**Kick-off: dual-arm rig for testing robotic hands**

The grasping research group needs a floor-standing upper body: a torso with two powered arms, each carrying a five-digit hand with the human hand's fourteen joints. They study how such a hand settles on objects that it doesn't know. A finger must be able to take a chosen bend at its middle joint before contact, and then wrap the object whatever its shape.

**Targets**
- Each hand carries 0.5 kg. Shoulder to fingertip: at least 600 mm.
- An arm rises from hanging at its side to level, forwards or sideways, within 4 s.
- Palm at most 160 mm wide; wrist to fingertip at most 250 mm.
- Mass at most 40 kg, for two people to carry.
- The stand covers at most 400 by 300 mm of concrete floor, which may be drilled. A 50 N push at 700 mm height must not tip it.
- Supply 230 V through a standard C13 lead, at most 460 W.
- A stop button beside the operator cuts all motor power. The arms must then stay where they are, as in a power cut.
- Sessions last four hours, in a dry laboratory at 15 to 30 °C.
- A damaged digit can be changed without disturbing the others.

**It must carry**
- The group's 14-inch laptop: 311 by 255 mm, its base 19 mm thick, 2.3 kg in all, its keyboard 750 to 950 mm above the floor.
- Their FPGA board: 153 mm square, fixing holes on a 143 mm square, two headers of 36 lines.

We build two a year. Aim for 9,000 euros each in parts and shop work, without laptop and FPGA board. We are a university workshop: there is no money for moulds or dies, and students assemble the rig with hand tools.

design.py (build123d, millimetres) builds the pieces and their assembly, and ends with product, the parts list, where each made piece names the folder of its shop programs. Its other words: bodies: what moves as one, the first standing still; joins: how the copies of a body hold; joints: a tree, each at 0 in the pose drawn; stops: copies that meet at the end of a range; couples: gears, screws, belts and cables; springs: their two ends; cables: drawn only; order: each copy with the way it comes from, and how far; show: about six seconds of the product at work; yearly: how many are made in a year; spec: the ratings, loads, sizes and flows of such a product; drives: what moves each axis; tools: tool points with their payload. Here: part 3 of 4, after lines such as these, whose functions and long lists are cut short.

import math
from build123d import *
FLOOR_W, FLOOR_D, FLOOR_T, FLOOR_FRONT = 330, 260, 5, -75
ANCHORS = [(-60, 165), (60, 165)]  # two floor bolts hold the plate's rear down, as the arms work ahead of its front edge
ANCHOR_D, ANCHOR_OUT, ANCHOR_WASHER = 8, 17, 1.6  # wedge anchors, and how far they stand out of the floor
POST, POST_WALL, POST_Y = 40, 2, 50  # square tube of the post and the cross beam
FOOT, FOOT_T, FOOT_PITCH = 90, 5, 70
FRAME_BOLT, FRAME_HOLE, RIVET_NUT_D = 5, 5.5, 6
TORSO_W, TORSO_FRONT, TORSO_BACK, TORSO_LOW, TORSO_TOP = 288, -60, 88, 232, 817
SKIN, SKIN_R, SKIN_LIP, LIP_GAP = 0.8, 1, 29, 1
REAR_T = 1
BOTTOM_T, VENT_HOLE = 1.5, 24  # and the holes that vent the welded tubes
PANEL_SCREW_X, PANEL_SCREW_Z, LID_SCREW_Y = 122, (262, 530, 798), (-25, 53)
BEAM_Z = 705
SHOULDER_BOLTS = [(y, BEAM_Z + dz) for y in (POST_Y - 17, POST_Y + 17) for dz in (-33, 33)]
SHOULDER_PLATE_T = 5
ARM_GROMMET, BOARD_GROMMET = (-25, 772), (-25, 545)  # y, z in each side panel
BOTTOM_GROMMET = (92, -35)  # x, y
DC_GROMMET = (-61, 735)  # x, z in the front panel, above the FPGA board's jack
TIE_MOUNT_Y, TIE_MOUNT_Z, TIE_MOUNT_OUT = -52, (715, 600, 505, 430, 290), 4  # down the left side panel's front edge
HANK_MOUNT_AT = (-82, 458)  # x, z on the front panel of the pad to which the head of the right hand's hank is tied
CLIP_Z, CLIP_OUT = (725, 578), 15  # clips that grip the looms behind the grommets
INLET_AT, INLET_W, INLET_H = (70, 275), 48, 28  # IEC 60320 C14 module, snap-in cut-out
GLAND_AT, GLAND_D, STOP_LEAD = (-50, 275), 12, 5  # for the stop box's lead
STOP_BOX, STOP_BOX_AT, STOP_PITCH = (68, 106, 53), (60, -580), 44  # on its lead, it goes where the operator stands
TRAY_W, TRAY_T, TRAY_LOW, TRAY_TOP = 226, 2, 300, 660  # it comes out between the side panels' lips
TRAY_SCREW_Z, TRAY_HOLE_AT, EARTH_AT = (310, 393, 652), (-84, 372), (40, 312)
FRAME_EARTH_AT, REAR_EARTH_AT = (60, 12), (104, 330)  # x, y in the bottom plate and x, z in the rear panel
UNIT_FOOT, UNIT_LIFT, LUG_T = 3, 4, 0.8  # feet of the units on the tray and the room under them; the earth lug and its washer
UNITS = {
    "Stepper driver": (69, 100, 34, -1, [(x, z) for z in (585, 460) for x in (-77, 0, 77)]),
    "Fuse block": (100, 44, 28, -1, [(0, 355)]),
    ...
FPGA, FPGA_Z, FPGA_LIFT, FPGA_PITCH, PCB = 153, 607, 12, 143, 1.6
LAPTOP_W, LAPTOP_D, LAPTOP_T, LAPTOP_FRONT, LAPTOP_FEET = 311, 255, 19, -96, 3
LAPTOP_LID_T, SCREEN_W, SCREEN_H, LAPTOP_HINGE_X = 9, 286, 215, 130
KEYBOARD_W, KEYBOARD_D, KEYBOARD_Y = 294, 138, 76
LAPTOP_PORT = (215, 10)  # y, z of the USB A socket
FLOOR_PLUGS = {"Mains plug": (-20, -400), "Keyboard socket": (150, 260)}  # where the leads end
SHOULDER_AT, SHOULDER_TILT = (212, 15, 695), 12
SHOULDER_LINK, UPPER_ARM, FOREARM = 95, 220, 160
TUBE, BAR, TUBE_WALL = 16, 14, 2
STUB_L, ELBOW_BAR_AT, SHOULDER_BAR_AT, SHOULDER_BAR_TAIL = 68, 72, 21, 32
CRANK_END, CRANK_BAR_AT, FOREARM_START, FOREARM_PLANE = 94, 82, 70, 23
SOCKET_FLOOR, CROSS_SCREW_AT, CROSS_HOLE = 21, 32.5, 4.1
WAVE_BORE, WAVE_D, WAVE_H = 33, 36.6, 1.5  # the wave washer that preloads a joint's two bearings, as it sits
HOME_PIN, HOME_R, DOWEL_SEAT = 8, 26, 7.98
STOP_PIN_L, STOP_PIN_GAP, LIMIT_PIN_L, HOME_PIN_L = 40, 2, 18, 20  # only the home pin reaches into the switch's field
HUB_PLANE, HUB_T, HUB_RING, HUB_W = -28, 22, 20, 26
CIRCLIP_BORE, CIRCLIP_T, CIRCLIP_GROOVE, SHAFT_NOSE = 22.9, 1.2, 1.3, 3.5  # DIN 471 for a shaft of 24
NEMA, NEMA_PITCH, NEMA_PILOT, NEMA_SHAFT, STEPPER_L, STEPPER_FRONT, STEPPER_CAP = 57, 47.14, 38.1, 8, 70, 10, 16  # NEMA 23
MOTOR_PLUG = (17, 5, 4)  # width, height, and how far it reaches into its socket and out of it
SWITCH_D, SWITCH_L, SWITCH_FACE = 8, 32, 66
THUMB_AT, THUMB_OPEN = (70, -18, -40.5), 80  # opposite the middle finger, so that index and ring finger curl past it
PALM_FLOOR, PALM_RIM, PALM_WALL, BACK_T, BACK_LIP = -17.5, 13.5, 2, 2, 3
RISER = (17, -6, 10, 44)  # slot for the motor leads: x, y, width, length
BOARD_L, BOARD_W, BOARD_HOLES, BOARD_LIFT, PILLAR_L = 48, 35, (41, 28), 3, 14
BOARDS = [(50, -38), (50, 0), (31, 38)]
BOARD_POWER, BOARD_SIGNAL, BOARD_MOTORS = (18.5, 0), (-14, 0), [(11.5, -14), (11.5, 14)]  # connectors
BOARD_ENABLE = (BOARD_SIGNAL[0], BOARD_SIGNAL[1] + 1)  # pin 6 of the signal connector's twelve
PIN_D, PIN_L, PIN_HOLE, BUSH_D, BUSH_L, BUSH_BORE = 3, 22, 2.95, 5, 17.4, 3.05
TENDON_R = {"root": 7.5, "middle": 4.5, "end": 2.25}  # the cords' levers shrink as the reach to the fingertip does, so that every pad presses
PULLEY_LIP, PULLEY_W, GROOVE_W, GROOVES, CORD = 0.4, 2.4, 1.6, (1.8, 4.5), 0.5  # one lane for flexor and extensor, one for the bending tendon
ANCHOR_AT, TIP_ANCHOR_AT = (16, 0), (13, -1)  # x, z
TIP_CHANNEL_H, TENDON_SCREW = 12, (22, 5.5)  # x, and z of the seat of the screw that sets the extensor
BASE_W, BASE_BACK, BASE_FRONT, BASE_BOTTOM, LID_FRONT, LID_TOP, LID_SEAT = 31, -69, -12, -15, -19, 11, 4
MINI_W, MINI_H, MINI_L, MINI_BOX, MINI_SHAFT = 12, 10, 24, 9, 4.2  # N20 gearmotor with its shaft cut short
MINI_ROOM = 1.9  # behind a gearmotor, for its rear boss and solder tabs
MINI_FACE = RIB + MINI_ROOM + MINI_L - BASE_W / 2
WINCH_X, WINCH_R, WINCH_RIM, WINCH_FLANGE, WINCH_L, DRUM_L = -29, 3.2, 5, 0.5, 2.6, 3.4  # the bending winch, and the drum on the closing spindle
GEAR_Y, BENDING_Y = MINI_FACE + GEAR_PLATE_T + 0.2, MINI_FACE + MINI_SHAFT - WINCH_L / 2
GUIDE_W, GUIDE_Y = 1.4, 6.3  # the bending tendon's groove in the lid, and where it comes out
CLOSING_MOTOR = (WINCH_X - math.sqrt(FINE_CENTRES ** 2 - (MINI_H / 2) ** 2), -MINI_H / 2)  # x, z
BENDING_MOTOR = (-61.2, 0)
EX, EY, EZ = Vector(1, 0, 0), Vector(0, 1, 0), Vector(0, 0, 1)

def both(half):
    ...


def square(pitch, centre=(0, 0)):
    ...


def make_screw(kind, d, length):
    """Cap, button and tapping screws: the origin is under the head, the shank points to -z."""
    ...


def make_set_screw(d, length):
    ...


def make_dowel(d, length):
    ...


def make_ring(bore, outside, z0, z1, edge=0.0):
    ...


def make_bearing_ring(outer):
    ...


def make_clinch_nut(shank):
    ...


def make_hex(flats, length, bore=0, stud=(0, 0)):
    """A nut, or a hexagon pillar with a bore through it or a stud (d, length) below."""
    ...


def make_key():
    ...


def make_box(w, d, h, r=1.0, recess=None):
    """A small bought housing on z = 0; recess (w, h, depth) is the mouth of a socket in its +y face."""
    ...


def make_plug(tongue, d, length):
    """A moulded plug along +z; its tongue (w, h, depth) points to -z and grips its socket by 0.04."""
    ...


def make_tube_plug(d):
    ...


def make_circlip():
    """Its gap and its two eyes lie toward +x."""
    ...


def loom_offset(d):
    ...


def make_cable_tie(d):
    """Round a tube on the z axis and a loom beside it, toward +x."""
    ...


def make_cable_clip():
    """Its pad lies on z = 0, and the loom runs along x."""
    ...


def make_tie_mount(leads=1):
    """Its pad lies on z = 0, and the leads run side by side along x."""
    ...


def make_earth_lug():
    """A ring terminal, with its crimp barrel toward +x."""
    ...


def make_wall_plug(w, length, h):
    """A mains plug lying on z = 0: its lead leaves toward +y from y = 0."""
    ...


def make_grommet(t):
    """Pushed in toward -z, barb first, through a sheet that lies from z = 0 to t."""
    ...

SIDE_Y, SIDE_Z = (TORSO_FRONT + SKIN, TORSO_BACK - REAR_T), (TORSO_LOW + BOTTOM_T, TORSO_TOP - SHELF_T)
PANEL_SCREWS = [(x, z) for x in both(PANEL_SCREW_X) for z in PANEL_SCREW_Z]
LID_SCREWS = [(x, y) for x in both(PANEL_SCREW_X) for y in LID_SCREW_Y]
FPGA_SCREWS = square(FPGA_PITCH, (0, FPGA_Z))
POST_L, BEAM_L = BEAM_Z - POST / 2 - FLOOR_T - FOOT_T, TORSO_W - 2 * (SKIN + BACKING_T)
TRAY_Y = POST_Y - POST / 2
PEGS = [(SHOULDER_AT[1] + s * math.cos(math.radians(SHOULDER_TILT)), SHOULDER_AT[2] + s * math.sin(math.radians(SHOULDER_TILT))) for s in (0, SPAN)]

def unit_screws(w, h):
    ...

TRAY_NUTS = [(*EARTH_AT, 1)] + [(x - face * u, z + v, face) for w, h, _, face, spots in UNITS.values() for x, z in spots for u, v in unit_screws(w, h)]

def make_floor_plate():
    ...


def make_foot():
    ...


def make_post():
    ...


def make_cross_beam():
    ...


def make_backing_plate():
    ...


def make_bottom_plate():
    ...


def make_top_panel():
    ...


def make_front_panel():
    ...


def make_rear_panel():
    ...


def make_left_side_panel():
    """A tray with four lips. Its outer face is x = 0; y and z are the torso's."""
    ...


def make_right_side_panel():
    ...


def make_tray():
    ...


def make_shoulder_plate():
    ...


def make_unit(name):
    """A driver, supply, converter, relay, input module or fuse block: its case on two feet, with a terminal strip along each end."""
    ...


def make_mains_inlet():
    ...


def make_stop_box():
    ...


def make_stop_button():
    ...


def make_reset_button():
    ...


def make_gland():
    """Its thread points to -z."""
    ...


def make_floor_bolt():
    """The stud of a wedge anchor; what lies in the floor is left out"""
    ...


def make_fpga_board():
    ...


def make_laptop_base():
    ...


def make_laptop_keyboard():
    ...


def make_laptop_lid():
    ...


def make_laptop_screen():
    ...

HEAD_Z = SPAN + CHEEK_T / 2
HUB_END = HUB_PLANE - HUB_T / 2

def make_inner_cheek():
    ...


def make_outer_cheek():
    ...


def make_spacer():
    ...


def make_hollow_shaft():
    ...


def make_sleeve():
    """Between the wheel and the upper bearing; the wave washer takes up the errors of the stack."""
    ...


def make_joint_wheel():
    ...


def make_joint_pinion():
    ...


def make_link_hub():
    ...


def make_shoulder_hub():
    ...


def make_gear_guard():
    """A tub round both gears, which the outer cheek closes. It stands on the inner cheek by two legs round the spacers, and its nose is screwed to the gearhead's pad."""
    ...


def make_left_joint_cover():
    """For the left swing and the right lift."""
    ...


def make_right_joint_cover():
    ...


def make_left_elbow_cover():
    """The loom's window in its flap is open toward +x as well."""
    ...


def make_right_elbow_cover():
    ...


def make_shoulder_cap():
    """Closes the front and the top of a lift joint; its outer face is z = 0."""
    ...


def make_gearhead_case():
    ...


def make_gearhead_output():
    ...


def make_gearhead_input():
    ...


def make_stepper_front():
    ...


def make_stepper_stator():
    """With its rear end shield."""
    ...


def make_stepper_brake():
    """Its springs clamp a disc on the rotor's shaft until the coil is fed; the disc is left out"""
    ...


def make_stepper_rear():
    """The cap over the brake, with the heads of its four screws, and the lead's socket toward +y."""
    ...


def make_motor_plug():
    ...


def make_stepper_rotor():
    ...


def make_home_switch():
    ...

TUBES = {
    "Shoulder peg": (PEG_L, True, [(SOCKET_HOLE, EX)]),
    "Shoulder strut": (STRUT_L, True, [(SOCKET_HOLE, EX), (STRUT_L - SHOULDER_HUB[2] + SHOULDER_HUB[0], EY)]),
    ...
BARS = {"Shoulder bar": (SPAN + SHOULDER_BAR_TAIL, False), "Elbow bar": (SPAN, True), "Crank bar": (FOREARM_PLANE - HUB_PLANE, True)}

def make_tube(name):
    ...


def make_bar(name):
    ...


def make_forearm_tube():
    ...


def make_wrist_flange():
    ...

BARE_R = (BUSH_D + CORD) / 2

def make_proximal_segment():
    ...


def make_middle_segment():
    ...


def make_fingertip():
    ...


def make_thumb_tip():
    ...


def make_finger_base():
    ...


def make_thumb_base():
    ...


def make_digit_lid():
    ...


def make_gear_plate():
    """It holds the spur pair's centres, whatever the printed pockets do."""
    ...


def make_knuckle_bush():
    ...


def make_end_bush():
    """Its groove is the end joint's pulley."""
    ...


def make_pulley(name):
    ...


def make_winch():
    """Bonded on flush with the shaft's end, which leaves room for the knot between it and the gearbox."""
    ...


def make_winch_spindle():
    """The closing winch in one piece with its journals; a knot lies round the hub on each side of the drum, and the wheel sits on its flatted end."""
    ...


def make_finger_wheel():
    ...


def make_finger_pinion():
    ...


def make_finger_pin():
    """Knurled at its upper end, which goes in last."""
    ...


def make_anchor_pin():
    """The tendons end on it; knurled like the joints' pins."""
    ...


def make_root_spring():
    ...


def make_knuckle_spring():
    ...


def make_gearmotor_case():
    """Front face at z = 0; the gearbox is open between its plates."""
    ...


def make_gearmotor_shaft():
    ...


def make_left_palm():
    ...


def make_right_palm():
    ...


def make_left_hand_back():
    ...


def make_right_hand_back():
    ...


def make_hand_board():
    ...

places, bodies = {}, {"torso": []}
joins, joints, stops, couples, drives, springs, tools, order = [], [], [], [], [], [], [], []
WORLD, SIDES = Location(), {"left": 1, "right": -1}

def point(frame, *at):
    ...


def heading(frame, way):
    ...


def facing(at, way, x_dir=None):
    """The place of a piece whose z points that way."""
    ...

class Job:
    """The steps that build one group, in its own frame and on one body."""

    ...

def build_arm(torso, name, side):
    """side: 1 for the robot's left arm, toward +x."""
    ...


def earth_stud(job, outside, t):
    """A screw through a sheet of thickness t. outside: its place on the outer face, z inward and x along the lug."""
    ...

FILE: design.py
def build_torso():
    job = Job("robot", WORLD, "torso")
    upright = lambda y: facing((0, y, 0), -EY, EX)  # a flat piece drawn in x and z, from y toward the front
    frame = job.aside("frame")  # MAG welded
    foot = frame.start(("Foot", Pos(0, POST_Y, FLOOR_T)))
    post = frame.fit(EZ, 20, ("Post", Pos(0, POST_Y, FLOOR_T + FOOT_T)))
    bottom = frame.fit(EZ, 470, ("Bottom plate", Pos(0, 0, TORSO_LOW)))
    beam = frame.fit(EZ, 20, ("Cross beam", facing((-BEAM_L / 2, POST_Y, BEAM_Z), EX, EY)))
    ends = [frame.fit(s * EX, 20, ("Backing plate", facing((s * BEAM_L / 2, POST_Y, BEAM_Z), s * EX, EY))) for s in (1, -1)]
    joins.extend([a, b, "weld"] for a, b in ((foot, post), (post, bottom), (post, beam), (beam, ends[0]), (beam, ends[1])))
    job.start(("Floor plate", WORLD))
    job.take(frame, EZ, 20)
    job.screws("Screw M5x10", EZ, 15, [(x, y, FLOOR_T + FOOT_T) for x, y in square(FOOT_PITCH, (0, POST_Y))])
    job.screws("Floor bolt", EZ, 20, [(x, y, 0) for x, y in ANCHORS])  # driven into the floor through the plate, before the arms go on
    for piece, z in (("Washer M8", FLOOR_T), ("Nut M8", FLOOR_T + ANCHOR_WASHER)):
        job.screws(piece, EZ, 20, [(x, y, z) for x, y in ANCHORS])

    nuts = job.screws("Rivet nut", -EY, 15, [(0, TRAY_Y, z) for z in TRAY_SCREW_Z])
    joins.extend([nut, post, "press"] for nut in nuts)
    earth_stud(job, facing((*FRAME_EARTH_AT, TORSO_LOW), EZ, EY), BOTTOM_T)  # on a spot kept free of paint
    joins.append([job.fit(-EZ, 8, ("Bottom grommet", facing((*BOTTOM_GROMMET, SIDE_Z[0]), -EZ))), bottom, "snap"])

    for name, side in SIDES.items():
        wall, out = job.aside(name + " wall"), side * EX
        panel = wall.start((name.capitalize() + " side panel", Pos(side * TORSO_W / 2, 0, 0)))
        x = side * PANEL_SCREW_X
        for way, spots in ((EY, [(x, SIDE_Y[0] + SKIN, z) for z in PANEL_SCREW_Z]), (-EY, [(x, SIDE_Y[1] - SKIN, z) for z in PANEL_SCREW_Z]),
                           (EZ, [(x, y, SIDE_Z[0] + SKIN) for y in LID_SCREW_Y]), (-EZ, [(x, y, SIDE_Z[1] - SKIN) for y in LID_SCREW_Y])):
            joins.extend([nut, panel, "press"] for nut in wall.screws("Clinch nut", way, 4, spots))
        rings = wall.fit(out, 8, *[("Grommet", facing((side * (TORSO_W / 2 - SKIN), y, z), out)) for y, z in (ARM_GROMMET, BOARD_GROMMET)])
        joins.extend([grommet, panel, "snap"] for grommet in rings)
        clips = wall.fit(-out, 40, *[("Cable clip", facing((side * (TORSO_W / 2 - SKIN), ARM_GROMMET[0], z), -out, EZ)) for z in CLIP_Z])
        if side > 0:
            clips = clips + wall.fit(out, 10, *[("Tie mount", facing((TORSO_W / 2, TIE_MOUNT_Y, z), out, EZ)) for z in TIE_MOUNT_Z])
        joins.extend([clip, panel, "glue"] for clip in clips)
        job.take(wall, out, 45)
        job.screws("Panel screw", -EZ, 12, [(x, y, TORSO_LOW) for y in LID_SCREW_Y])
        mount = job.aside(name + " mount")  # TIG welded on both sides; the pegs' seats are then milled in one set-up
        plate = mount.start(("Shoulder plate", facing((side * (TORSO_W + SHOULDER_PLATE_T) / 2 - SHOULDER_PLATE_T / 2, 0, 0), EX, EY)))
        motor_way = Vector(heading(Rot(SHOULDER_TILT, 0, 0), EZ))
        pegs = mount.fit(out, 10, *[("Shoulder peg", facing((side * (SHOULDER_AT[0] - SOCKET_FLOOR), y, z), -out, motor_way)) for y, z in PEGS])
        joins.extend([peg, plate, "weld"] for peg in pegs)
        job.take(mount, out, 10)
        for piece, rise in (("Washer M5", 0), ("Screw M5x12", 1)):
            job.screws(piece, out, 20, [(side * (TORSO_W / 2 + SHOULDER_PLATE_T + rise), y, z) for y, z in SHOULDER_BOLTS])

    job.arms = {name: build_arm(job, name, side) for name, side in SIDES.items()}

    tray = job.aside("tray")
    plate = tray.start(("Tray", upright(TRAY_Y)))
    joins.append([tray.fit(EY, 8, ("Tray grommet", facing((TRAY_HOLE_AT[0], TRAY_Y - TRAY_T, TRAY_HOLE_AT[1]), EY))), plate, "snap"])
    for face in (-1, 1):
        nuts = tray.screws("Tray nut", -face * EY, 4, [(x, TRAY_Y - TRAY_T * (face > 0), z) for x, z, served in TRAY_NUTS if served == face])
        joins.extend([nut, plate, "press"] for nut in nuts)
    for piece, (w, h, _, face, spots) in UNITS.items():
        seats = [facing((x, TRAY_Y - TRAY_T * (face < 0), z), face * EY, -face * EX) for x, z in spots]
        tray.fit(face * EY, 10, *[(piece, seat) for seat in seats])
        tray.screws("Screw M4x8", face * EY, 40, [point(seat, u, v, UNIT_FOOT) for seat in seats for u, v in unit_screws(w, h)])
    for k, piece in enumerate(("Earth lock washer", "Earth lug", "Earth stud")):
        tray.fit(EY, 12, (piece, facing((EARTH_AT[0], TRAY_Y + k * LUG_T, EARTH_AT[1]), EY, -EZ)))
    job.take(tray, -EY, 130)
    job.screws("Screw M4x10", -EY, 45, [(0, TRAY_Y - TRAY_T, z) for z in TRAY_SCREW_Z])

    front = job.aside("front")
    panel = front.start(("Front panel", upright(SIDE_Y[0])))
    joins.append([front.fit(-EY, 8, ("Grommet", facing((DC_GROMMET[0], SIDE_Y[0], DC_GROMMET[1]), -EY))), panel, "snap"])
    joins.append([front.fit(-EY, 10, ("Hank mount", facing((HANK_MOUNT_AT[0], TORSO_FRONT, HANK_MOUNT_AT[1]), -EY, EZ))), panel, "glue"])
    front.screws("Board spacer", -EY, 5, [(x, TORSO_FRONT, z) for x, z in FPGA_SCREWS])
    front.screws("Cover screw", EY, 10, [(x, SIDE_Y[0], z) for x, z in FPGA_SCREWS])
    board = job.fpga = upright(TORSO_FRONT - FPGA_LIFT) * Pos(0, FPGA_Z, 0)
    parts = front.fit(-EY, 10, ("FPGA board", board), *[(piece, board * Pos(x, y, PCB) * Rot(0, 0, turn)) for piece, spots in FPGA_PARTS.items() for x, y, turn in spots])
    joins.extend([part, parts[0], "solder"] for part in parts[1:])
    front.screws("Cover screw", -EY, 20, [(x, TORSO_FRONT - FPGA_LIFT - PCB, z) for x, z in FPGA_SCREWS])
    for piece, socket, at, way in FPGA_PLUGS:
        joins.append([front.fit(Vector(heading(board, way)), 12, (piece, board * facing(at, way, way.cross(EZ)))), socket, "press"])  # plugs are held by their contacts' springs
    job.take(front, -EY, 20)
    job.screws("Panel screw", -EY, 12, [(x, TORSO_FRONT, z) for x, z in PANEL_SCREWS])

    rear = job.aside("rear")
    panel = rear.start(("Rear panel", upright(TORSO_BACK)))
    inlet = rear.fit(EY, 20, ("Mains inlet", facing((INLET_AT[0], TORSO_BACK, INLET_AT[1]), EY, EX)))
    joins.append([inlet, panel, "snap"])
    rear.fit(EY, 15, ("Gland", facing((GLAND_AT[0], TORSO_BACK, GLAND_AT[1]), EY)))
    rear.fit(-EY, 15, ("Gland nut", facing((GLAND_AT[0], SIDE_Y[1], GLAND_AT[1]), -EY)))
    earth_stud(rear, facing((REAR_EARTH_AT[0], TORSO_BACK, REAR_EARTH_AT[1]), -EY, -EZ), REAR_T)
    job.take(rear, EY, 50)
    job.screws("Panel screw", EY, 12, [(x, TORSO_BACK, z) for x, z in PANEL_SCREWS])
    top = job.fit(EZ, 10, ("Top panel", Pos(0, 0, SIDE_Z[1])))
    job.screws("Panel screw", EZ, 12, [(x, y, TORSO_TOP) for x, y in LID_SCREWS])

    base = job.laptop = Pos(0, LAPTOP_FRONT, TORSO_TOP + LAPTOP_FEET)
    lid = base * facing((0, LAPTOP_D, LAPTOP_T + 2), -EY, EX)
    laptop = job.fit(EZ, 20, ("Laptop base", base), ("Laptop keyboard", base * Pos(0, KEYBOARD_Y, LAPTOP_T - 3)), ("Laptop lid", lid), ("Laptop screen", lid),
                     *[("Laptop hinge", base * Pos(x, LAPTOP_D - LAPTOP_LID_T / 2 - 1, LAPTOP_T)) for x in both(LAPTOP_HINGE_X)])
    joins.append([laptop[0], top, "rests"])
    joins.append([job.fit(EX, 15, ("Laptop plug", base * facing((LAPTOP_W / 2, *LAPTOP_PORT), EX, EY))), laptop[0], "press"])
    joins.append([job.fit(EY, 20, ("Inlet plug", facing((INLET_AT[0] - 10, TORSO_BACK + 2, INLET_AT[1]), EY, EX))), inlet, "press"])
    job.fit(EZ, 30, *[(piece, Pos(*at, 0)) for piece, at in FLOOR_PLUGS.items()])
    box = Pos(*STOP_BOX_AT, 0)
    job.fit(EZ, 30, ("Stop box", box), *[(piece, box * Pos(0, y, STOP_BOX[2])) for piece, y in zip(("Stop button", "Reset button"), both(STOP_PITCH / 2))])
    order.extend(job.steps)
    return job


# What stands on the FPGA board: x, y and turn of each copy; and its plugs, with their sockets
FPGA_PARTS = {
    "FPGA chip": [(4, 4, 0), (-34, 8, 0), (4, -30, 0), (-8, 36, 0)],
    "FPGA header": [(48, 0, 0), (62, 0, 0)],
    "FPGA socket": [(-46, FPGA / 2 - 8, 0), (FPGA / 2 - 8, 48, -90)],
    "FPGA D-sub": [(15, FPGA / 2 - 7, 0), (49, FPGA / 2 - 7, 0)],
    "FPGA jack": [(-61, FPGA / 2 - 7, 0)],
    "FPGA button": [(-68, 45, 0)],
    "FPGA display": [(-42, -46, 0)],
    "FPGA switch row": [(-32, -67, 0)],
    "FPGA small chip": [(-38, 42, 0), (-58, -12, 90), (-36, -20, 0), (-17, -16, 90), (20, 48, 0), (40, 44, 0), (29, 16, 90), (29, -10, 90), (28, -44, 0)],
    "FPGA capacitor": [(-56, 54, 0), (-47, 53, 0), (-27, 54, 0), (8, 55, 0), (-66, 20, 0), (-66, 6, 0), (-66, -26, 0)],
    "FPGA lamp": [(-55, 33, 0), (-48, 33, 0)],
    "FPGA card socket": [(61, -46, 0)],
}
FPGA_PLUGS = [("USB plug", "FPGA socket-1", (-46, FPGA / 2, PCB + 6), EY), ("Keyboard plug", "FPGA socket-2", (FPGA / 2, 48, PCB + 6), EX), ("DC plug", "FPGA jack-1", (-61, FPGA / 2, PCB + 5.5), EY)]
robot = build_torso()


# ---------------------------------------------------------------- wiring and tendons
# Rails
#   230 V, switch and slow 5 A fuse in the inlet: feeds the two supplies by double-insulated cores, to covered terminals. Tray, frame and rear panel each have an earth stud.
#   24 V 14.6 A: supply, two paths of the stop relay (5.3 A an arm), a 4 A fuse for each of six stepper drivers (the motors take 2.5 A a phase and the brakes 0.3 A, 250 W in all).
#     Ahead of the relay, through a 1 A fuse: the relay's own circuit, the input module and the six home switches.
#   6 V 10 A: supply, the relay's other two paths (4.2 A a hand), a 2 A fuse and a pair of 0.5 mm2 for each of six hand boards (1.7 A a board at its current limit).
#   7.5 V 0.8 A: converter with its own 1 A fuse, on the 24 V supply ahead of the relay, FPGA board. The laptop runs on its battery and commands the board by USB, the operator's keypad by PS/2.
# Consumers
#   Each stepper: its own driver on the tray, and leads through the hollow shafts before it; step and direction come from the FPGA's headers.
#   Each brake: the brake output of its motor's driver, which frees it only while the motor holds. A stop, a blown fuse or a power cut applies it.
#     One phase and one of the brake's wires are a twisted triple of 0.25 mm2 PTFE wire, drawn as one lead
#   Each home switch: three cores to the input module, whose optocouplers give 3.3 V to the FPGA by one lead.
#   Each finger motor: one bridge of a hand board, which limits it to 0.42 A. Eleven-core leads bring the bridge inputs from the FPGA and take back each digit's limit flag,
#     by which it finds the work and the end stops, and then drops to a third of the duty, 0.2 A, to hold. A red wire from the fuse of each hand's third board wakes the bridges:
#     it is spliced to the enable pin of all three. Of the 36 lines of each FPGA header, one gives 25 to the left hand, 7 to the input module and 4 to two drivers, the other 25 to the right hand and 8 to four drivers.
#   Stop button: its two contacts open the relay's two channels, which drops both motor rails. They return only when it is released and the reset button is pressed.
#     The relay's signal contact tells the FPGA by the input module; it then ends the program, and homes the axes before the next.
# The leads of the home switches and of the hand boards end in keyed plugs, which are left out
cables = []
RED, BLACK, WHITE, YELLOW, GREY = "#b3202c plastic", "black rubber", "#e6e4da plastic", "#d9a441 plastic", "#9fb0c4 plastic"
BLUE, BROWN, TENDON = "#2f5fb0 plastic", "#6b4326 plastic", "white cord"
MAINS, SUPPLY = 2.5, 3
MOTOR_LEAD, SIGNAL_LEAD, POWER_LEAD, FINGER_LEAD, BUNDLE = 2.3, 1.1, 1.5, 0.9, 3.8  # diameters of the cores, and the pitch of the pairs in a loom
LOOSE = 300  # radius of a lead that hangs free


def on(body, frame, *points):
    return [(body, Vector(point(frame, *p))) for p in points]


def fixed(*points):
    return on("torso", WORLD, *points)


def lay(d, finish, through):
    cables.append({"d": d, "finish": finish, "through": [[body, [round(v, 2) for v in at], [round(v, 4) for v in way.normalized()]] for body, at, way in through]})


def cable(d, finish, corners, radius=None):
    """A lead along (body, point) corners, each rounded as far as its legs allow."""
    legs = [b[1] - a[1] for a, b in zip(corners, corners[1:])]
    through = [(*corners[0], legs[0])]
    for k, (body, at) in enumerate(corners[1:-1]):
        a, b = legs[k], legs[k + 1]
        room = min(a.length * (0.95 if k == 0 else 0.48), b.length * (0.95 if k == len(legs) - 2 else 0.48))
        cut = min(max((radius or 5 * d) * math.tan(math.radians(a.get_angle(b)) / 2), 2 * d), room)
        through += [(body, at - a.normalized() * cut, a), (body, at + b.normalized() * cut, b)]
    lay(d, finish, through + [(*corners[-1], legs[-1])])


def beside(corners, offset):
    """The corners of one lead of a loom, which starts off the centre line by offset."""
    legs = [(b[1] - a[1]).normalized() for a, b in zip(corners, corners[1:])]
    shifted = []
    for (body, at), a, b in zip(corners, legs[:1] + legs, legs + legs[-1:]):
        slide = offset.dot(b) / (1 + a.dot(b))
        shifted.append((body, at + offset - a * slide))
        offset -= (a + b) * slide
    return shifted


def cores(d, finishes, corners, radius=None):
    """The leads of a load, side by side."""
    first, second = (b[1] - a[1] for a, b in zip(corners, corners[1:3]))
    for k, finish in enumerate(finishes):
        cable(d, finish, beside(corners, first.cross(second).normalized() * (k - (len(finishes) - 1) / 2) * d), radius or 7 * d)


def terminal(piece, copy, end, along, reach):
    """A terminal at one end (-1 low, 1 high) of a unit on the tray, and the corner in front of it."""
    _, h, d, face, spots = UNITS[piece]
    x, z = spots[copy]
    y = TRAY_Y - TRAY_T * (face < 0) + face * d
    return fixed(*[(x + along, y + face * out, z + end * (h / 2 - 6)) for out in (0, reach)])


def wire_torso():
    (x, z), (hole_x, hole_z), behind = INLET_AT, TRAY_HOLE_AT, 79
    inlet = lambda dx, y: fixed((x + dx, TORSO_BACK - 15, z), (x + dx, y, z))
    rear = lambda piece, end, along: terminal(piece, 0, end, along, behind - TRAY_Y - UNITS[piece][2])
    cores(MAINS, (BROWN, BLUE), inlet(-4, 50) + fixed((x - 4, behind, 325)) + rear("Supply 24 V", -1, 0)[::-1], 14)
    cores(MAINS, (BROWN, BLUE), rear("Supply 24 V", -1, -18) + fixed((0, behind, 385)) + rear("Supply 6 V", -1, 8)[::-1])
    barrel = LUG_T + 2
    tray = fixed(*[(EARTH_AT[0], TRAY_Y + barrel, EARTH_AT[1] - out) for out in (16, 38)])
    frame = fixed(*[(FRAME_EARTH_AT[0], FRAME_EARTH_AT[1] + out, SIDE_Z[0] + barrel) for out in (16, 38)])
    panel = fixed(*[(REAR_EARTH_AT[0], SIDE_Y[1] - barrel, REAR_EARTH_AT[1] - out) for out in (16, 38)])
    for way in (inlet(-18, 52) + tray[::-1], tray + frame[::-1], frame + fixed((100, 64, 255)) + panel[::-1]):
        cable(MAINS, "#8fb42a plastic", way)
    cores(SUPPLY, (RED, BLACK), rear("Supply 24 V", 1, -15) + fixed((0, behind, 620)) + rear("Stop relay", 1, 20)[::-1])
    cores(SUPPLY, (RED, BLACK), rear("Supply 24 V", 1, 12) + rear("Board converter", -1, 15)[::-1])
    cores(SUPPLY, (RED, BLACK), rear("Supply 6 V", 1, 10) + rear("Stop relay", -1, 10)[::-1])
    for k, (dx, dz) in enumerate(((-3.5, 3), (3.5, 3))):  # the two switched rails
        way = fixed((hole_x + dx, behind, hole_z + dz), (hole_x + dx, -22 - 5 * k, hole_z + dz))
        cores(SUPPLY, (RED, BLACK), rear("Stop relay", -1, 8 * k - 20) + way + terminal("Fuse block", 0, -1, -42 + 7 * k, 22 + 5 * k)[::-1])
    way = fixed((hole_x, behind, hole_z - 4), (hole_x, -46, hole_z - 4))
    cores(POWER_LEAD, (BROWN, YELLOW, BLUE), rear("Stop relay", -1, -30) + way + terminal("Input module", 0, -1, -14, 52)[::-1])
    for k, (x, z) in enumerate(UNITS["Stepper driver"][4]):
        cores(MOTOR_LEAD, (RED, BLACK), terminal("Fuse block", 0, -1, 7 * k - 14, 20 + 3 * k) + terminal("Stepper driver", k, -1, 25 * (z > 500) - 10, 14 + 3 * k)[::-1])
    x, z = GLAND_AT
    cable(STOP_LEAD, BLACK, rear("Stop relay", -1, 30) + fixed((-30, behind, 430), (-30, 50, 350), (x, 50, z), (x, TORSO_BACK, z)), 18)


def wire_board():
    """The leads that leave the FPGA board for the laptop, its converter and the floor, and the mains cord with the stop box's six-core lead on top of it."""
    (x, _, z), y = FPGA_PLUGS[0][2], TORSO_FRONT - FPGA_LIFT - PCB - 6
    port = on("torso", robot.laptop, (LAPTOP_W / 2 + 28, *LAPTOP_PORT), (LAPTOP_W / 2 + 65, *LAPTOP_PORT))
    cable(4.5, WHITE, fixed((x, y, FPGA_Z + FPGA / 2 + 40), (x, y, 780), (55, -72, 800), (150, -72, 806), (178, -20, 830), (200, 60, 832)) + port[::-1], LOOSE)
    z, (x, end) = FPGA_Z + FPGA_PLUGS[1][2][1], FLOOR_PLUGS["Keyboard socket"]
    cable(4, WHITE, fixed((FPGA / 2 + 46, y, z), (150, y, z), (172, -62, 590), (174, -30, 470), (156, 60, 330), (150, 120, 120), (x, 200, 9), (x, end - 18, 6.5)), LOOSE)
    x, z = DC_GROMMET  # in through the front panel, then between the tray's top edge and the cross beam
    way = [(x, y, FPGA_Z + FPGA / 2 + 22), (x, y, z), (x, -10, z), (68, 5, 672), (68, 68, 672)]
    cable(3, BLACK, fixed(*way) + terminal("Board converter", 0, 1, 0, 14)[::-1])
    (x, z), (end_x, end_y) = INLET_AT, FLOOR_PLUGS["Mains plug"]
    trail = [(-78, 160, 9), (-78, 30, 9), (-35, -25, 9), (-44, -90, 9), (-56, -170, 3), (-56, -290, 3)]
    cable(6, BLACK, fixed((x - 10, TORSO_BACK + 42, z), (x - 10, 185, z), (20, 180, 120), *trail, (end_x, end_y + 50, 5), (end_x, end_y, 8)), LOOSE)
    (x, z), (end_x, end_y) = GLAND_AT, (STOP_BOX_AT[0], STOP_BOX_AT[1] + STOP_BOX[1] / 2 + 18)
    way = [(x, TORSO_BACK, z), (x, 185, z), (-30, 180, 120), *[(a, b, c + STOP_LEAD + 0.5) for a, b, c in trail], (30, -360, 3), (end_x, end_y + 60, 10), (end_x, end_y, 14)]
    cable(STOP_LEAD, BLACK, fixed(*way), LOOSE)


def header(side, y, reach):
    """A pin of one of the FPGA board's two headers, and the corner in front of it."""
    x = FPGA_PARTS["FPGA header"][side > 0][0]
    return on("torso", robot.fpga, (x, y, PCB + 9), (x, y, PCB + 9 + reach))


def board_plug(hand, side, board, at, reach):
    (x, y), top = BOARDS[board], PALM_RIM + BACK_T + BOARD_LIFT + PCB + 6
    return on(hand.body, hand.frame, (x + at[0], side * y + at[1], top + reach), (x + at[0], side * y + at[1], top))


def wire_arm(name, side):
    lift = robot.arms[name]
    swing, elbow, hand = lift.swing, lift.elbow, lift.hand
    (y, z), top, foot, riser = ARM_GROMMET, HEAD_Z + 24, HUB_END - SHAFT_NOSE - 22, TORSO_W / 2 - SKIN - CLIP_OUT
    tube, bar, shoulder_bar = loom_offset(TUBE), loom_offset(BAR), side * (SHOULDER_LINK - SHOULDER_BAR_AT)
    # The loom goes through each shaft from the motor's end, where it is free to twist, and is tied along the link's tubes to the next
    to_grommet = fixed((side * 104, y, 654), (side * 104, y, 674), (side * riser, y, 704), (side * riser, y, z), (side * 162, y, z))
    to_lift = to_grommet + on("torso", lift.frame, (42, -side * 54, 60), (0, -side * 48, top))
    to_swing = to_lift + on("torso", lift.frame, (0, 0, top)) + on(swing.body, lift.frame, (0, 0, foot)) + on(swing.body, swing.frame, (-bar, shoulder_bar, 36), (-bar, shoulder_bar, top))
    to_elbow = (to_swing + on(swing.body, swing.frame, (0, 0, top)) + on(elbow.body, swing.frame, (0, 0, foot))
                + on(elbow.body, elbow.frame, (12, side * 176, -22), (tube, side * 148, 0), (tube, side * (ELBOW_BAR_AT + 8), 0), (bar, side * ELBOW_BAR_AT, 36), (bar, side * ELBOW_BAR_AT, top + 6)))
    loom = to_elbow + on(elbow.body, elbow.frame, (0, 0, top + 6)) + on(hand.body, elbow.hub, (0, 0, foot - HUB_PLANE), (CRANK_BAR_AT, -side * (bar + 1), -20), (CRANK_BAR_AT, -side * bar, 44))
    slot = lambda k, r=BUNDLE: beside(loom, Vector(r * math.cos(k * math.pi / 3), r * math.sin(k * math.pi / 3), 0))
    drivers = [1 + side, 4 + side, 1 if side > 0 else 4]
    for k, (module, lead, phases) in enumerate(((lift, slot(1.5, 6.3)[:len(to_grommet)], (WHITE, WHITE)), (swing, slot(1)[:len(to_swing)], (WHITE, RED)), (elbow, slot(4)[:len(to_elbow)], (YELLOW, RED)))):
        z = STEPPER_L - STEPPER_CAP / 2
        plug = on(module.body, module.motor, (0, NEMA / 2 + 22, z - 48), (0, NEMA / 2 + 22, z), (0, NEMA / 2 + MOTOR_PLUG[2], z))
        if module is lift:
            plug = on("torso", lift.frame, (90, -side * 42, 60), (92, side * 44, 128)) + plug[1:]
        elif module.motor.y_axis.direction.dot(module.frame.y_axis.direction) * side < 0:  # the lead leaves on the far side of the motor
            plug = on(module.body, module.frame, (-12, -side * 42, top + 8)) + plug
        cores(MOTOR_LEAD, phases, terminal("Stepper driver", drivers[k], 1, side * 18, 19) + lead + plug)
    for k, (module, lead) in enumerate(((lift, slot(4.5, 6)[:len(to_lift)]), (swing, slot(0)[:len(to_swing)]), (elbow, slot(3)[:len(to_elbow)]))):
        end = on(module.body, module.frame, (-HOME_R, 0, top - 3), (-HOME_R, 0, SWITCH_FACE + SWITCH_L))
        cores(SIGNAL_LEAD, (RED, BLACK, BLUE), terminal("Input module", 0, 1, side * (4 + 6 * k), 44) + fixed((side * 90, -36, 520)) + lead + end, 14)
    fused = lambda board, reach: terminal("Fuse block", 0, 1, side * (30 + 6 * board), reach)
    for k, lead in enumerate((slot(2), slot(0, 0), slot(5))):
        over = on(hand.body, hand.frame, (-15, side * (8 * k - 8), 42))
        cores(POWER_LEAD, (RED, BLACK), fused(k, 45) + lead + over + board_plug(hand, side, k, BOARD_POWER, 18), 16)

    (y, z), edge = BOARD_GROMMET, TORSO_W / 2 + TIE_MOUNT_OUT
    hanging = [(85, -98, 612), (125, -80, 575)] if side > 0 else [(0, -100, 570), (-75, -78, 462), (-130, -72, 482)]
    loom = fixed(*hanging, (side * 166, -72, z - 10), (side * 166, y, z), (side * riser, y, z), (side * riser, y, z + 60), (side * 95, y - 16, z + 60))
    for k, colour in enumerate((RED, YELLOW, RED, RED)):
        way = beside(loom, Vector(0, 3 * (k % 2) - 1.5, 3 * (k // 2) - 1.5))
        if k < 3:
            way += terminal("Stepper driver", drivers[k], 1, -side * 18, 19)[::-1]
        elif side < 0:  # the common 0 V
            way += terminal("Fuse block", 0, 1, side * 5, 25)[::-1]
        else:  # the input module's lead runs down the torso's edge and in from below
            down = [(158, -68, 548), (edge, TIE_MOUNT_Y, TIE_MOUNT_Z[2] + 28), (edge, TIE_MOUNT_Y, TORSO_LOW - 26), (*BOTTOM_GROMMET, TORSO_LOW - 26), (*BOTTOM_GROMMET, 300)]
            way = way[:len(hanging)] + fixed(*down) + terminal("Input module", 0, -1, 10, 34)[::-1]
        pins = header(-side, 5, 16) if side > 0 and k == 2 else header(side, 25 - 5 * k, 16)  # the left elbow's driver is on the right arm's header
        cable(3, colour, pins + way)

    if side > 0:  # the bridge inputs hang in a hank, which pays out as the arm moves
        hank = fixed((44, -82, 500), (44, -74, 420), (48, -74, 290), (18, -80, 290), (36, -84, 400), (130, -92, 442), (200, -130, 480))
        to_hank = lambda k: []
        wake = fixed((166, 0, 790)) + on("torso", lift.frame, (40, -50, -30), (-25, -30, -48)) + on(elbow.body, elbow.frame, (-26, 150, 0), (-52, 40, 60), (-52, 0, 118), (0, -62, 118))
    else:  # the right hand's leads cross the board to a tie that keeps their pull off the header, and hang from it in two loose turns
        (x, z), y = HANK_MOUNT_AT, TORSO_FRONT - TIE_MOUNT_OUT
        first_turn = fixed((x, y, z + 12), (x, y, z - 12), (-86, -69, 325), (-117, -65, 323), (-95, -68, 442), (-72, -87, 444))
        hank = first_turn + fixed((-77, -80, 336), (-108, -76, 334), (-92, -84, 408), (-150, -92, 402), (-185, -170, 440))
        to_hank = lambda k: fixed((-30 + 3 * k, -108, 556 - 3 * k))
        wake = fixed((-161, -58, 730), (-178, -78, 550), (-180, -140, 440), (-252, -315, 420))  # its loop reaches the hand of the outstretched arm
    for k, colour in enumerate((GREY, "#d9784a plastic", GREY)):
        over = on(hand.body, hand.frame, (-45, -side * (52 - 4 * k), 20), (-5, -side * (30 - 22 * k), 52))
        cable(3, colour, header(side, -10 - 6 * k, 18) + to_hank(k) + beside(hank, EX * (3 * k - 3)) + over + board_plug(hand, side, k, BOARD_SIGNAL, 22), LOOSE)
    if side > 0:  # up the torso's edge
        out = fixed((riser - 12, y - 6, z + 3), (edge + 10, y - 6, z + 3), (edge, TIE_MOUNT_Y, TIE_MOUNT_Z[1] - 22), (edge, TIE_MOUNT_Y, 790))
    else:
        y, z = ARM_GROMMET
        out = fixed((-riser, y - 7.5, 690), (-riser, y - 7.5, z + 3), (-166, y - 7, z + 3))
    start = fused(2, 50) + out
    over = on(hand.body, hand.frame, (-40, side * 60, -5), (-5, side * 45, 45)) if side > 0 else on(hand.body, hand.frame, (-16, 56, -20), (-8, 56, 48))
    enable = lambda board: board_plug(hand, side, board, BOARD_ENABLE, 16)
    cable(1.6, RED, start + wake + over + enable(1 + side), 40)
    for board in (0, 2):
        cable(1.6, RED, enable(board)[::-1] + enable(1))


def wire_hand(hand, side):
    """The leads of the four fingers' motors run under the hand's back to the slot at the wrist, the thumb's run below the palm and up behind the wrist, and all arch over to their boards."""
    gap, plugs = (LID_TOP + PALM_RIM) / 2, {"thumb": (0, -1), "index": (0, 1), "middle": (1, -1), "ring": (1, 1), "little": (2, -1)}
    for k, (name, digit) in enumerate(hand.digits.items()):
        for m, ((x, z), colour) in enumerate(((BENDING_MOTOR, RED), (CLOSING_MOTOR, (BLACK, WHITE, YELLOW)[k % 3]))):
            y, (board, end) = MINI_FACE - MINI_L - MINI_ROOM / 2, plugs[name]
            rise = on(hand.body, digit.frame, (x, y, z + 2.5), (x, y, gap + 5 * (name == "thumb")))  # the last bends to the tabs are left out
            if name == "thumb":
                way = on(hand.body, hand.frame, (-10, -side * (42 + 3 * m), THUMB_AT[2] - gap - 5), (-10, -side * (42 + 3 * m), 40))
            else:
                lane = side * (RISER[1] + RISER[3] / 9 * (2 * k + m - 3.5))
                way = on(hand.body, hand.frame, (RISER[0], lane, gap), (RISER[0], lane, 40 + 2 * m))
            socket = (BOARD_MOTORS[0][0] + 4 * m - 2, side * BOARD_MOTORS[end > 0][1])
            cores(FINGER_LEAD, (RED, colour), rise + way + board_plug(hand, side, board, socket, 14 + 2 * m), 5.5)


def reeve(digit):
    """Braided UHMWPE cord. The flexor runs under the pulleys and the extensor over them, from one winch to the tip; the bending tendon crosses
    from the root's back to the second joint's inside. Wherever a cord lies inside a bend, it takes a full turn round its pulley and so stays on it."""
    at = lambda body, x, y, z, way=EX: (body, Vector(point(digit.frame, x, y, z)), Vector(heading(digit.frame, way)))
    bodies_along, pins, thumb, tie = digit.carriers, digit.pins, len(digit.pins) == 2, (PIN_D + CORD) / 2

    def on_pulley(body, k, s, y, angle, r):
        a, r = math.radians(angle), r + 0.1
        return at(body, pins[k] + r * math.sin(a), y, s * r * math.cos(a), Vector(math.cos(a), 0, -s * math.sin(a)))

    def past(k, s, groove, r):
        """Over (s = 1) or under (-1) the pulley of joint k. The thumb's root bends the other way."""
        if (s < 0) == (thumb and k == 0):
            return [on_pulley(bodies_along[k + 1], k, s, groove - CORD, 0, r)]
        return [on_pulley(bodies_along[k + (step > 3)], k, s, groove + CORD * step / 5, 72 * step, r) for step in range(6)]

    tip, (x, z), lane = bodies_along[-1], TIP_ANCHOR_AT, GROOVES[0] - CORD
    ends = {  # the cords' turns on the winches and round the anchors, and their knots, are left out
        -1: [at(tip, pins[-1] + x, GROOVES[0] + CORD, z - tie)],
        1: [at(tip, pins[-1] + x, lane, z + tie), at(tip, pins[-1] + TENDON_SCREW[0] - 2.2, lane, TENDON_SCREW[1] + CORD, Vector(1, 0, 1))],
    }
    for s, end in ends.items():
        lay(CORD, TENDON, [at(digit.name + " winch", WINCH_X, GROOVES[0] - s * CORD / 2, s * WINCH_R), *[p for k, r in enumerate(digit.radii) for p in past(k, s, GROOVES[0], r)], *end])
    (x, z), guide = TIP_ANCHOR_AT if thumb else ANCHOR_AT, Vector(LID_FRONT - BENDING_MOTOR[0], GUIDE_Y - BENDING_Y, 0)
    start = [at(digit.name + " bending motor", BENDING_MOTOR[0], BENDING_Y, WINCH_R, guide), at(bodies_along[0], LID_FRONT, GUIDE_Y, BARE_R + 0.2, guide)]
    lay(CORD, TENDON, [*start, *past(0, 1, GROOVES[1] + CORD * (2 - 1.5 * thumb), BARE_R), *past(1, -1, GROOVES[1], TENDON_R["root"]), at(bodies_along[2], pins[1] + x, GROOVES[1], z - tie, Vector(4, 0, 1))])


wire_torso()
wire_board()
for arm_name, arm_side in SIDES.items():
    wire_arm(arm_name, arm_side)
    wire_hand(robot.arms[arm_name].hand, arm_side)
    for each in robot.arms[arm_name].hand.digits.values():
        reeve(each)


def copies(name, shape):
    return [at * shape for at in places[name]]


if __name__ == "__main__":
    assembly = Compound(children=[
        *copies("Floor plate", make_floor_plate()),  # Floor plate
        *copies("Foot", make_foot()),  # Foot
        *copies("Post", make_post()),  # Post
        *copies("Bottom plate", make_bottom_plate()),  # Bottom plate
        *copies("Cross beam", make_cross_beam()),  # Cross beam
        *copies("Backing plate", make_backing_plate()),  # Backing plate
        *copies("Tray", make_tray()),  # Tray
        *copies("Left side panel", make_left_side_panel()),  # Left side panel
        *copies("Right side panel", make_right_side_panel()),  # Right side panel
        *copies("Front panel", make_front_panel()),  # Front panel
        *copies("Rear panel", make_rear_panel()),  # Rear panel
        *copies("Top panel", make_top_panel()),  # Top panel
        *copies("Shoulder plate", make_shoulder_plate()),  # Shoulder plate
        *copies("Shoulder peg", make_tube("Shoulder peg")),  # Shoulder peg
        *copies("Shoulder strut", make_tube("Shoulder strut")),  # Shoulder strut
        *copies("Stub tube", make_tube("Stub tube")),  # Stub tube
        *copies("Upper arm tube", make_tube("Upper arm tube")),  # Upper arm tube
        *copies("Crank tube", make_tube("Crank tube")),  # Crank tube
        *copies("Shoulder bar", make_bar("Shoulder bar")),  # Shoulder bar
        *copies("Elbow bar", make_bar("Elbow bar")),  # Elbow bar
        *copies("Crank bar", make_bar("Crank bar")),  # Crank bar
        *copies("Forearm tube", make_forearm_tube()),  # Forearm tube
        *copies("Wrist flange", make_wrist_flange()),  # Wrist flange
        *copies("Inner cheek", make_inner_cheek()),  # Inner cheek
        *copies("Outer cheek", make_outer_cheek()),  # Outer cheek
        *copies("Spacer", make_spacer()),  # Spacer
        *copies("Hollow shaft", make_hollow_shaft()),  # Hollow shaft
        *copies("Sleeve", make_sleeve()),  # Sleeve
        *copies("Joint wheel", make_joint_wheel()),  # Joint wheel
        *copies("Joint pinion", make_joint_pinion()),  # Joint pinion
        *copies("Link hub", make_link_hub()),  # Link hub
        *copies("Shoulder hub", make_shoulder_hub()),  # Shoulder hub
        *copies("Left joint cover", make_left_joint_cover()),  # Left joint cover
        *copies("Right joint cover", make_right_joint_cover()),  # Right joint cover
        *copies("Left elbow cover", make_left_elbow_cover()),  # Left elbow cover
        *copies("Right elbow cover", make_right_elbow_cover()),  # Right elbow cover
        *copies("Gear guard", make_gear_guard()),  # Gear guard
        *copies("Shoulder cap", make_shoulder_cap()),  # Shoulder cap
        *copies("Left palm", make_left_palm()),  # Left palm
        *copies("Right palm", make_right_palm()),  # Right palm
        *copies("Left hand back", make_left_hand_back()),  # Left hand back
        *copies("Right hand back", make_right_hand_back()),  # Right hand back
        *copies("Hand board", make_hand_board()),  # Hand board
        *copies("Finger base", make_finger_base()),  # Finger base
        *copies("Thumb base", make_thumb_base()),  # Thumb base
        *copies("Digit lid", make_digit_lid()),  # Digit lid
        *copies("Proximal segment", make_proximal_segment()),  # Proximal segment
        *copies("Middle segment", make_middle_segment()),  # Middle segment
        *copies("Fingertip", make_fingertip()),  # Fingertip
        *copies("Thumb tip", make_thumb_tip()),  # Thumb tip
        *copies("Knuckle bush", make_knuckle_bush()),  # Knuckle bush
        *copies("End bush", make_end_bush()),  # End bush
        *copies("Tendon pulley", make_pulley("Tendon pulley")),  # Tendon pulley
        *copies("Small pulley", make_pulley("Small pulley")),  # Small pulley

        *copies("Gear plate", make_gear_plate()),  # Gear plate
        *copies("Winch", make_winch()),  # Winch
        *copies("Winch spindle", make_winch_spindle()),  # Winch spindle
        *copies("Finger pin", make_finger_pin()),  # Finger pin
        *copies("Anchor pin", make_anchor_pin()),  # Anchor pin
        *copies("Finger wheel", make_finger_wheel()),  # Finger wheel
        *copies("Finger pinion", make_finger_pinion()),  # Finger pinion
        *copies("Root spring", make_root_spring()),  # Root spring
        *copies("Thumb spring", make_root_spring()),  # Thumb spring
        *copies("Knuckle spring", make_knuckle_spring()),  # Knuckle spring
        *copies("Gearmotor case", make_gearmotor_case()),  # Gearmotor case
        *copies("Gearmotor shaft", make_gearmotor_shaft()),  # Gearmotor shaft
        *copies("Gearhead case", make_gearhead_case()),  # Gearhead case
        *copies("Gearhead output", make_gearhead_output()),  # Gearhead output
        *copies("Gearhead input", make_gearhead_input()),  # Gearhead input
        *copies("Stepper front", make_stepper_front()),  # Stepper front
        *copies("Stepper stator", make_stepper_stator()),  # Stepper stator
        *copies("Stepper brake", make_stepper_brake()),  # Stepper brake
        *copies("Stepper rear", make_stepper_rear()),  # Stepper rear
        *copies("Stepper rotor", make_stepper_rotor()),  # Stepper rotor
        *copies("Motor plug", make_motor_plug()),  # Motor plug
        *copies("Home switch", make_home_switch()),  # Home switch
        *copies("Switch nut", make_hex(13, 4, SWITCH_D)),  # Switch nut
        *copies("Bearing outer ring", make_bearing_ring(outer=True)),  # Bearing outer ring
        *copies("Bearing inner ring", make_bearing_ring(outer=False)),  # Bearing inner ring
        *copies("Wave washer", make_ring(WAVE_BORE, WAVE_D, 0, WAVE_H)),  # Wave washer
        *copies("Key", make_key()),  # Key
        *copies("Stop pin", make_dowel(HOME_PIN, STOP_PIN_L)),  # Stop pin
        *copies("Limit pin", make_dowel(HOME_PIN, LIMIT_PIN_L)),  # Limit pin
        *copies("Home pin", make_dowel(HOME_PIN, HOME_PIN_L)),  # Home pin
        *copies("Stepper driver", make_unit("Stepper driver")),  # Stepper driver
        *copies("Fuse block", make_unit("Fuse block")),  # Fuse block
        *copies("Supply 24 V", make_unit("Supply 24 V")),  # Supply 24 V
        *copies("Supply 6 V", make_unit("Supply 6 V")),  # Supply 6 V
        *copies("Input module", make_unit("Input module")),  # Input module
        *copies("Stop relay", make_unit("Stop relay")),  # Stop relay
        *copies("Mains inlet", make_mains_inlet()),  # Mains inlet
        *copies("Stop button", make_stop_button()),  # Stop button
        *copies("Reset button", make_reset_button()),  # Reset button
        *copies("Stop box", make_stop_box()),  # Stop box
        *copies("Gland", make_gland()),  # Gland
        *copies("Gland nut", make_hex(18, 6, GLAND_D)),  # Gland nut
        *copies("Floor bolt", make_floor_bolt()),  # Floor bolt
        *copies("Washer M8", make_ring(8.4, 16, 0, ANCHOR_WASHER)),  # Washer M8
        *copies("Nut M8", make_hex(13, 6.8, ANCHOR_D)),  # Nut M8
        *copies("Grommet", make_grommet(SKIN)),  # Grommet
        *copies("Tray grommet", make_grommet(TRAY_T)),  # Tray grommet
        *copies("Bottom grommet", make_grommet(BOTTOM_T)),  # Bottom grommet
        *copies("FPGA board", make_fpga_board()),  # FPGA board
        *copies("FPGA chip", make_box(21, 21, 2)),  # FPGA chip
        *copies("FPGA header", make_box(9, 58, 9)),  # FPGA header
        *copies("FPGA socket", make_box(13, 16, 12, recess=(8, 7, 8))),  # FPGA socket
        *copies("FPGA D-sub", make_box(31, 14, 12, recess=(18, 7, 5))),  # FPGA D-sub
        *copies("FPGA jack", make_box(9, 14, 11, recess=(5.5, 5.5, 9))),  # FPGA jack
        *copies("FPGA button", make_box(10, 10, 14, 4.9)),  # FPGA button
        *copies("FPGA display", make_box(42, 15, 8)),  # FPGA display
        *copies("FPGA switch row", make_box(66, 11, 7)),  # FPGA switch row
        *copies("FPGA small chip", make_box(11, 7, 1.6, 0.3)),  # FPGA small chip
        *copies("FPGA capacitor", make_box(6.3, 6.3, 6, 3)),  # FPGA capacitor
        *copies("FPGA lamp", make_box(3, 2, 1.2, 0.3)),  # FPGA lamp
        *copies("FPGA card socket", make_box(28, 26, 3)),  # FPGA card socket
        *copies("USB plug", make_plug((8, 7, 8), 13, 40)),  # USB plug
        *copies("Keyboard plug", make_plug((8, 7, 8), 13, 46)),  # Keyboard plug
        *copies("DC plug", make_plug((5.5, 5.5, 9), 10, 22)),  # DC plug
        *copies("Laptop plug", make_plug((12, 4.5, 10), 14, 28)),  # Laptop plug
        *copies("Inlet plug", make_plug((22, 16, 14), 26, 40)),  # Inlet plug
        *copies("Mains plug", make_wall_plug(35, 32, 16)),  # Mains plug
        *copies("Board converter", make_unit("Board converter")),  # Board converter
        *copies("Keyboard socket", make_box(13, 36, 13, recess=(8, 7, 8))),  # Keyboard socket
        *copies("Laptop base", make_laptop_base()),  # Laptop base
        *copies("Laptop keyboard", make_laptop_keyboard()),  # Laptop keyboard
        *copies("Laptop lid", make_laptop_lid()),  # Laptop lid
        *copies("Laptop screen", make_laptop_screen()),  # Laptop screen
        *copies("Laptop hinge", make_box(16, LAPTOP_LID_T + 2, 14)),  # Laptop hinge
        *copies("Board spacer", make_hex(5.5, FPGA_LIFT, 3)),  # Board spacer
        *copies("Board pillar", make_hex(4.5, PILLAR_L, stud=(2.5, 6))),  # Board pillar
        *copies("Clinch nut", make_clinch_nut(0.76)),  # Clinch nut
        *copies("Tray nut", make_clinch_nut(0.9)),  # Tray nut
        *copies("Earth lock washer", make_ring(4.3, 8, 0, LUG_T)),  # Earth lock washer
        *copies("Earth lug", make_earth_lug()),  # Earth lug
        *copies("Earth stud", make_screw("cap", 4, 8)),  # Earth stud
        *copies("Earth nut", make_hex(7, 3.2, 4)),  # Earth nut
        *copies("Rivet nut", make_ring(4, RIVET_NUT_D + 0.04, -10, 0)),  # Rivet nut
        *copies("Washer M5", make_ring(5.3, 10, 0, 1)),  # Washer M5
        *copies("Circlip", make_circlip()),  # Circlip
        *copies("Tube tie", make_cable_tie(TUBE)),  # Tube tie
        *copies("Bar tie", make_cable_tie(BAR)),  # Bar tie
        *copies("Cable clip", make_cable_clip()),  # Cable clip
        *copies("Tie mount", make_tie_mount()),  # Tie mount
        *copies("Hank mount", make_tie_mount(len(BOARDS))),  # Hank mount
        *copies("Tube plug", make_tube_plug(TUBE)),  # Tube plug
        *copies("Bar plug", make_tube_plug(BAR)),  # Bar plug
        *copies("Wrist insert", make_ring(4, 5, -6, 0)),  # Wrist insert
        *copies("Board insert", make_ring(2.5, 3.5, -4, 0)),  # Board insert
        *copies("Screw M3x8", make_screw("cap", 3, 8)),  # Screw M3x8
        *copies("Screw M4x8", make_screw("cap", 4, 8)),  # Screw M4x8
        *copies("Screw M4x10", make_screw("cap", 4, 10)),  # Screw M4x10
        *copies("Screw M4x12", make_screw("cap", 4, 12)),  # Screw M4x12
        *copies("Screw M4x20", make_screw("cap", 4, 20)),  # Screw M4x20
        *copies("Screw M4x25", make_screw("cap", 4, 25)),  # Screw M4x25
        *copies("Screw M4x30", make_screw("cap", 4, 30)),  # Screw M4x30
        *copies("Screw M5x10", make_screw("cap", 5, 10)),  # Screw M5x10
        *copies("Screw M5x12", make_screw("cap", 5, 12)),  # Screw M5x12
        *copies("Screw M5x90", make_screw("cap", 5, 90)),  # Screw M5x90
        *copies("Panel screw", make_screw("button", 4, 6)),  # Panel screw
        *copies("Cover screw", make_screw("button", 3, 6)),  # Cover screw
        *copies("Set screw", make_set_screw(4, 5)),  # Set screw
        *copies("Short set screw", make_set_screw(4, 4)),  # Short set screw
        *copies("Lid screw", make_screw("tapping", 2.9, 16)),  # Lid screw
        *copies("Back screw", make_screw("tapping", 2.2, 9.5)),  # Back screw
        *copies("Cassette screw", make_screw("tapping", 2.2, 9.5)),  # Cassette screw
        *copies("Tendon screw", make_screw("tapping", 2.2, 6.5)),  # Tendon screw
    ])


def made(material, finish, *names, **more):
    return {name: {"folder": name.lower().replace(" ", "_"), "material": material, "finish": finish} | more for name in names}


def unit(title, parts):
    """The pieces of one bought unit: name, (finish, grams)."""
    return {name: {"bought": title, "finish": finish, "grams": grams} for name, (finish, grams) in parts.items()}


def thread(male, d, pitch, start, end):
    return {"male": male, "d": d, "pitch": pitch, "from": list(start), "to": list(end)}


pieces = {
    **made("mild steel S235", "#4d5043 paint", "Floor plate", "Foot", "Post", "Bottom plate", "Cross beam", "Backing plate"),
    **made("stainless steel 304", "#6c6857 stainless steel", "Left side panel", "Right side panel", "Front panel"),
    **made("stainless steel 304", "stainless steel", "Shoulder plate", "Wrist flange", "Gear plate", "Forearm tube", *TUBES, *BARS),
    **made("aluminium 5052-H32", "aluminium", "Tray", "Rear panel", "Top panel"),
    **made("aluminium 5052-H32", "white paint", "Left joint cover", "Right joint cover", "Left elbow cover", "Right elbow cover", "Shoulder cap"),
    **made("aluminium 6061-T6", "aluminium", "Inner cheek", "Outer cheek", "Spacer", "Sleeve"),
    **made("aluminium 7075-T6", "aluminium", "Link hub", "Shoulder hub"),
    **made("steel C45", "steel", "Hollow shaft", "Finger pin", "Anchor pin"),
    **made("alloy steel 42CrMo4", "steel", "Joint wheel", "Joint pinion"),  # from bar that is quenched and tempered to 30 HRC
    **made("PA12", "white plastic", "Left palm", "Right palm", "Left hand back", "Right hand back", "Finger base", "Thumb base", "Digit lid", "Proximal segment", "Middle segment", "Fingertip", "Thumb tip", "Gear guard"),
    **made("phosphor bronze", "bronze", "Knuckle bush", "End bush"),
    **made("acetal (POM)", "white plastic", "Tendon pulley", "Small pulley"),
    **made("brass C360", "brass", "Winch", "Winch spindle", "Finger wheel", "Finger pinion"),
    **made("spring steel", "steel", "Root spring", "Thumb spring", "Knuckle spring", flexible=True),
    **made("FR4", "green", "Hand board"),
    **unit("12 mm DC gear motor 6 V, 298:1, 0.1 N m at 45 rpm, 0.23 N m and 0.7 A at stall, flatted shaft, with leads", {"Gearmotor case": ("brass", 9.5), "Gearmotor shaft": ("steel", 0.45)}),
    **unit("planetary gearbox 20:1 for NEMA 23, 15 N m and 800 N radial continuous, 24 N m and 1300 N peak", {"Gearhead case": ("aluminium", 275), "Gearhead output": ("steel", 70), "Gearhead input": ("steel", 75)}),
    **unit("stepper motor NEMA 23 x 56, 1.8 degrees, 2.8 A, 1.26 N m, with a spring-applied brake of 0.8 N m, 24 V 7 W, and a six-pole socket", {
        "Stepper front": ("aluminium", 55), "Stepper stator": ("black paint", 450), "Stepper brake": ("steel", 120), "Stepper rear": ("#8d8f93 paint", 30), "Stepper rotor": ("steel", 185)}),
    **unit("keyed plug, six poles, 2.5 mm pitch, 3 A", {"Motor plug": ("white plastic", 0.5)}),
    **unit("inductive proximity switch M8, flush, 1.5 mm, three-wire PNP, 10 to 30 V", {"Home switch": ("nickel", 10)}),
    **unit("parallel key DIN 6885-3 6 x 4 x 18", {"Key": ("steel", 3)}),
    **unit("hardened dowel pin ISO 8734 8 m6 x 40", {"Stop pin": ("steel", 15.7)}),
    **unit("hardened dowel pin ISO 8734 8 m6 x 18", {"Limit pin": ("steel", 7)}),
    **unit("hardened dowel pin ISO 8734 8 m6 x 20", {"Home pin": ("steel", 7.8)}),
    **unit("wave washer for a bearing of 37, 3 high free, 100 N at 1.5", {"Wave washer": ("steel", 1)}),
    **unit("circlip DIN 471 24 x 1.2", {"Circlip": ("blackened steel", 1.8)}),
    **unit("stepper driver 24 V 3.5 A, step and direction, with a brake output", {"Stepper driver": ("black paint", 190)}),
    **unit("fused terminal block: six ways of 4 A at 24 V and six of 2 A at 6 V", {"Fuse block": ("grey plastic", 90)}),
    **unit("slim power supply 230 V to 24 V 14.6 A, 350 W, fanless, with terminal covers", {"Supply 24 V": ("aluminium", 680)}),
    **unit("power supply 230 V to 6 V 10 A, 60 W, with terminal covers", {"Supply 6 V": ("aluminium", 250)}),
    **unit("optocoupler input module, eight channels, 24 V PNP to 3.3 V, with fused sensor feed 1 A", {"Input module": ("green plastic", 40)}),
    **unit("safety relay 24 V, two channels, monitored reset, four force-guided paths of 8 A and a signal contact, through terminals for 0 V", {"Stop relay": ("yellow plastic", 210)}),
    **unit("mains inlet IEC 60320 C14 with switch and slow 5 A fuse, snap-in for 1 mm sheet with an insulating boot", {"Mains inlet": ("black plastic", 25)}),
    **unit("emergency stop switch box, latching mushroom with 2 NC and reset button with 1 NO", {"Stop box": ("yellow plastic", 120), "Stop button": ("red plastic", 45), "Reset button": ("blue plastic", 25)}),
    **unit("wedge anchor M8 x 65, its stud above the floor", {"Floor bolt": ("zinc steel", 6.7)}),
    **unit("rubber grommet 25 x 19", {"Grommet": ("black rubber", 2)}),
    **unit("rubber grommet 25 x 19 for 2 mm sheet", {"Tray grommet": ("black rubber", 2)}),
    **unit("rubber grommet 25 x 19 for 1.5 mm sheet", {"Bottom grommet": ("black rubber", 2)}),
    **unit("FPGA development board DE1, 7.5 V", {
        "FPGA board": ("#39649f plastic", 110), "FPGA chip": ("black plastic", 2), "FPGA header": ("black plastic", 5), "FPGA socket": ("steel", 4), "FPGA D-sub": ("steel", 9),
        "FPGA jack": ("black plastic", 2), "FPGA button": ("red plastic", 2), "FPGA display": ("#f1d9d0 plastic", 8), "FPGA switch row": ("#b3202c plastic", 8),
        "FPGA small chip": ("black plastic", 0.2), "FPGA capacitor": ("aluminium", 0.3), "FPGA lamp": ("#7fc4ff plastic", 0.02), "FPGA card socket": ("steel", 2)}),
    **unit("USB B plug", {"USB plug": ("#e6e4da plastic", 8)}),
    **unit("PS/2 plug", {"Keyboard plug": ("#b9b2e0 plastic", 8)}),
    **unit("DC plug 5.5 x 2.1", {"DC plug": ("black plastic", 4)}),
    **unit("USB A plug", {"Laptop plug": ("#e6e4da plastic", 6)}),
    **unit("mains connector IEC 60320 C13", {"Inlet plug": ("black plastic", 25)}),
    **unit("mains plug 250 V 10 A, earthed", {"Mains plug": ("black plastic", 25)}),
    **unit("DC converter 24 V to 7.5 V 1 A, with a 1 A fuse at its input and screw terminals", {"Board converter": ("black plastic", 40)}),
    **unit("PS/2 line socket, for the operator's keypad", {"Keyboard socket": ("#e6e4da plastic", 7)}),
    **unit("laptop, 14 inch", {"Laptop base": ("#16191b plastic", 1550), "Laptop keyboard": ("#a9adb0 plastic", 150), "Laptop lid": ("#1c232c plastic", 250), "Laptop screen": ("#1d2321 plastic", 330), "Laptop hinge": ("steel", 10)}),
    **unit("self-clinching nut M4 of hardened stainless, for 0.8 mm stainless sheet", {"Clinch nut": ("stainless steel", 0.6)}),
    **unit("blind rivet nut M4, knurled, flush head", {"Rivet nut": ("zinc steel", 1.2)}),
    **unit("cable tie 3.6 x 140, nylon", {"Tube tie": ("white plastic", 0.5)}),
    **unit("cable tie 3.6 x 120, nylon", {"Bar tie": ("white plastic", 0.5)}),
    **unit("self-adhesive tie mount 20 x 20 with its tie", {"Cable clip": ("white plastic", 1.5)}),
    **unit("self-adhesive tie mount 12 x 12 with its tie", {"Tie mount": ("white plastic", 0.5)}),
    **unit("self-adhesive tie mount 12 x 12 with its tie, round three leads", {"Hank mount": ("white plastic", 0.5)}),
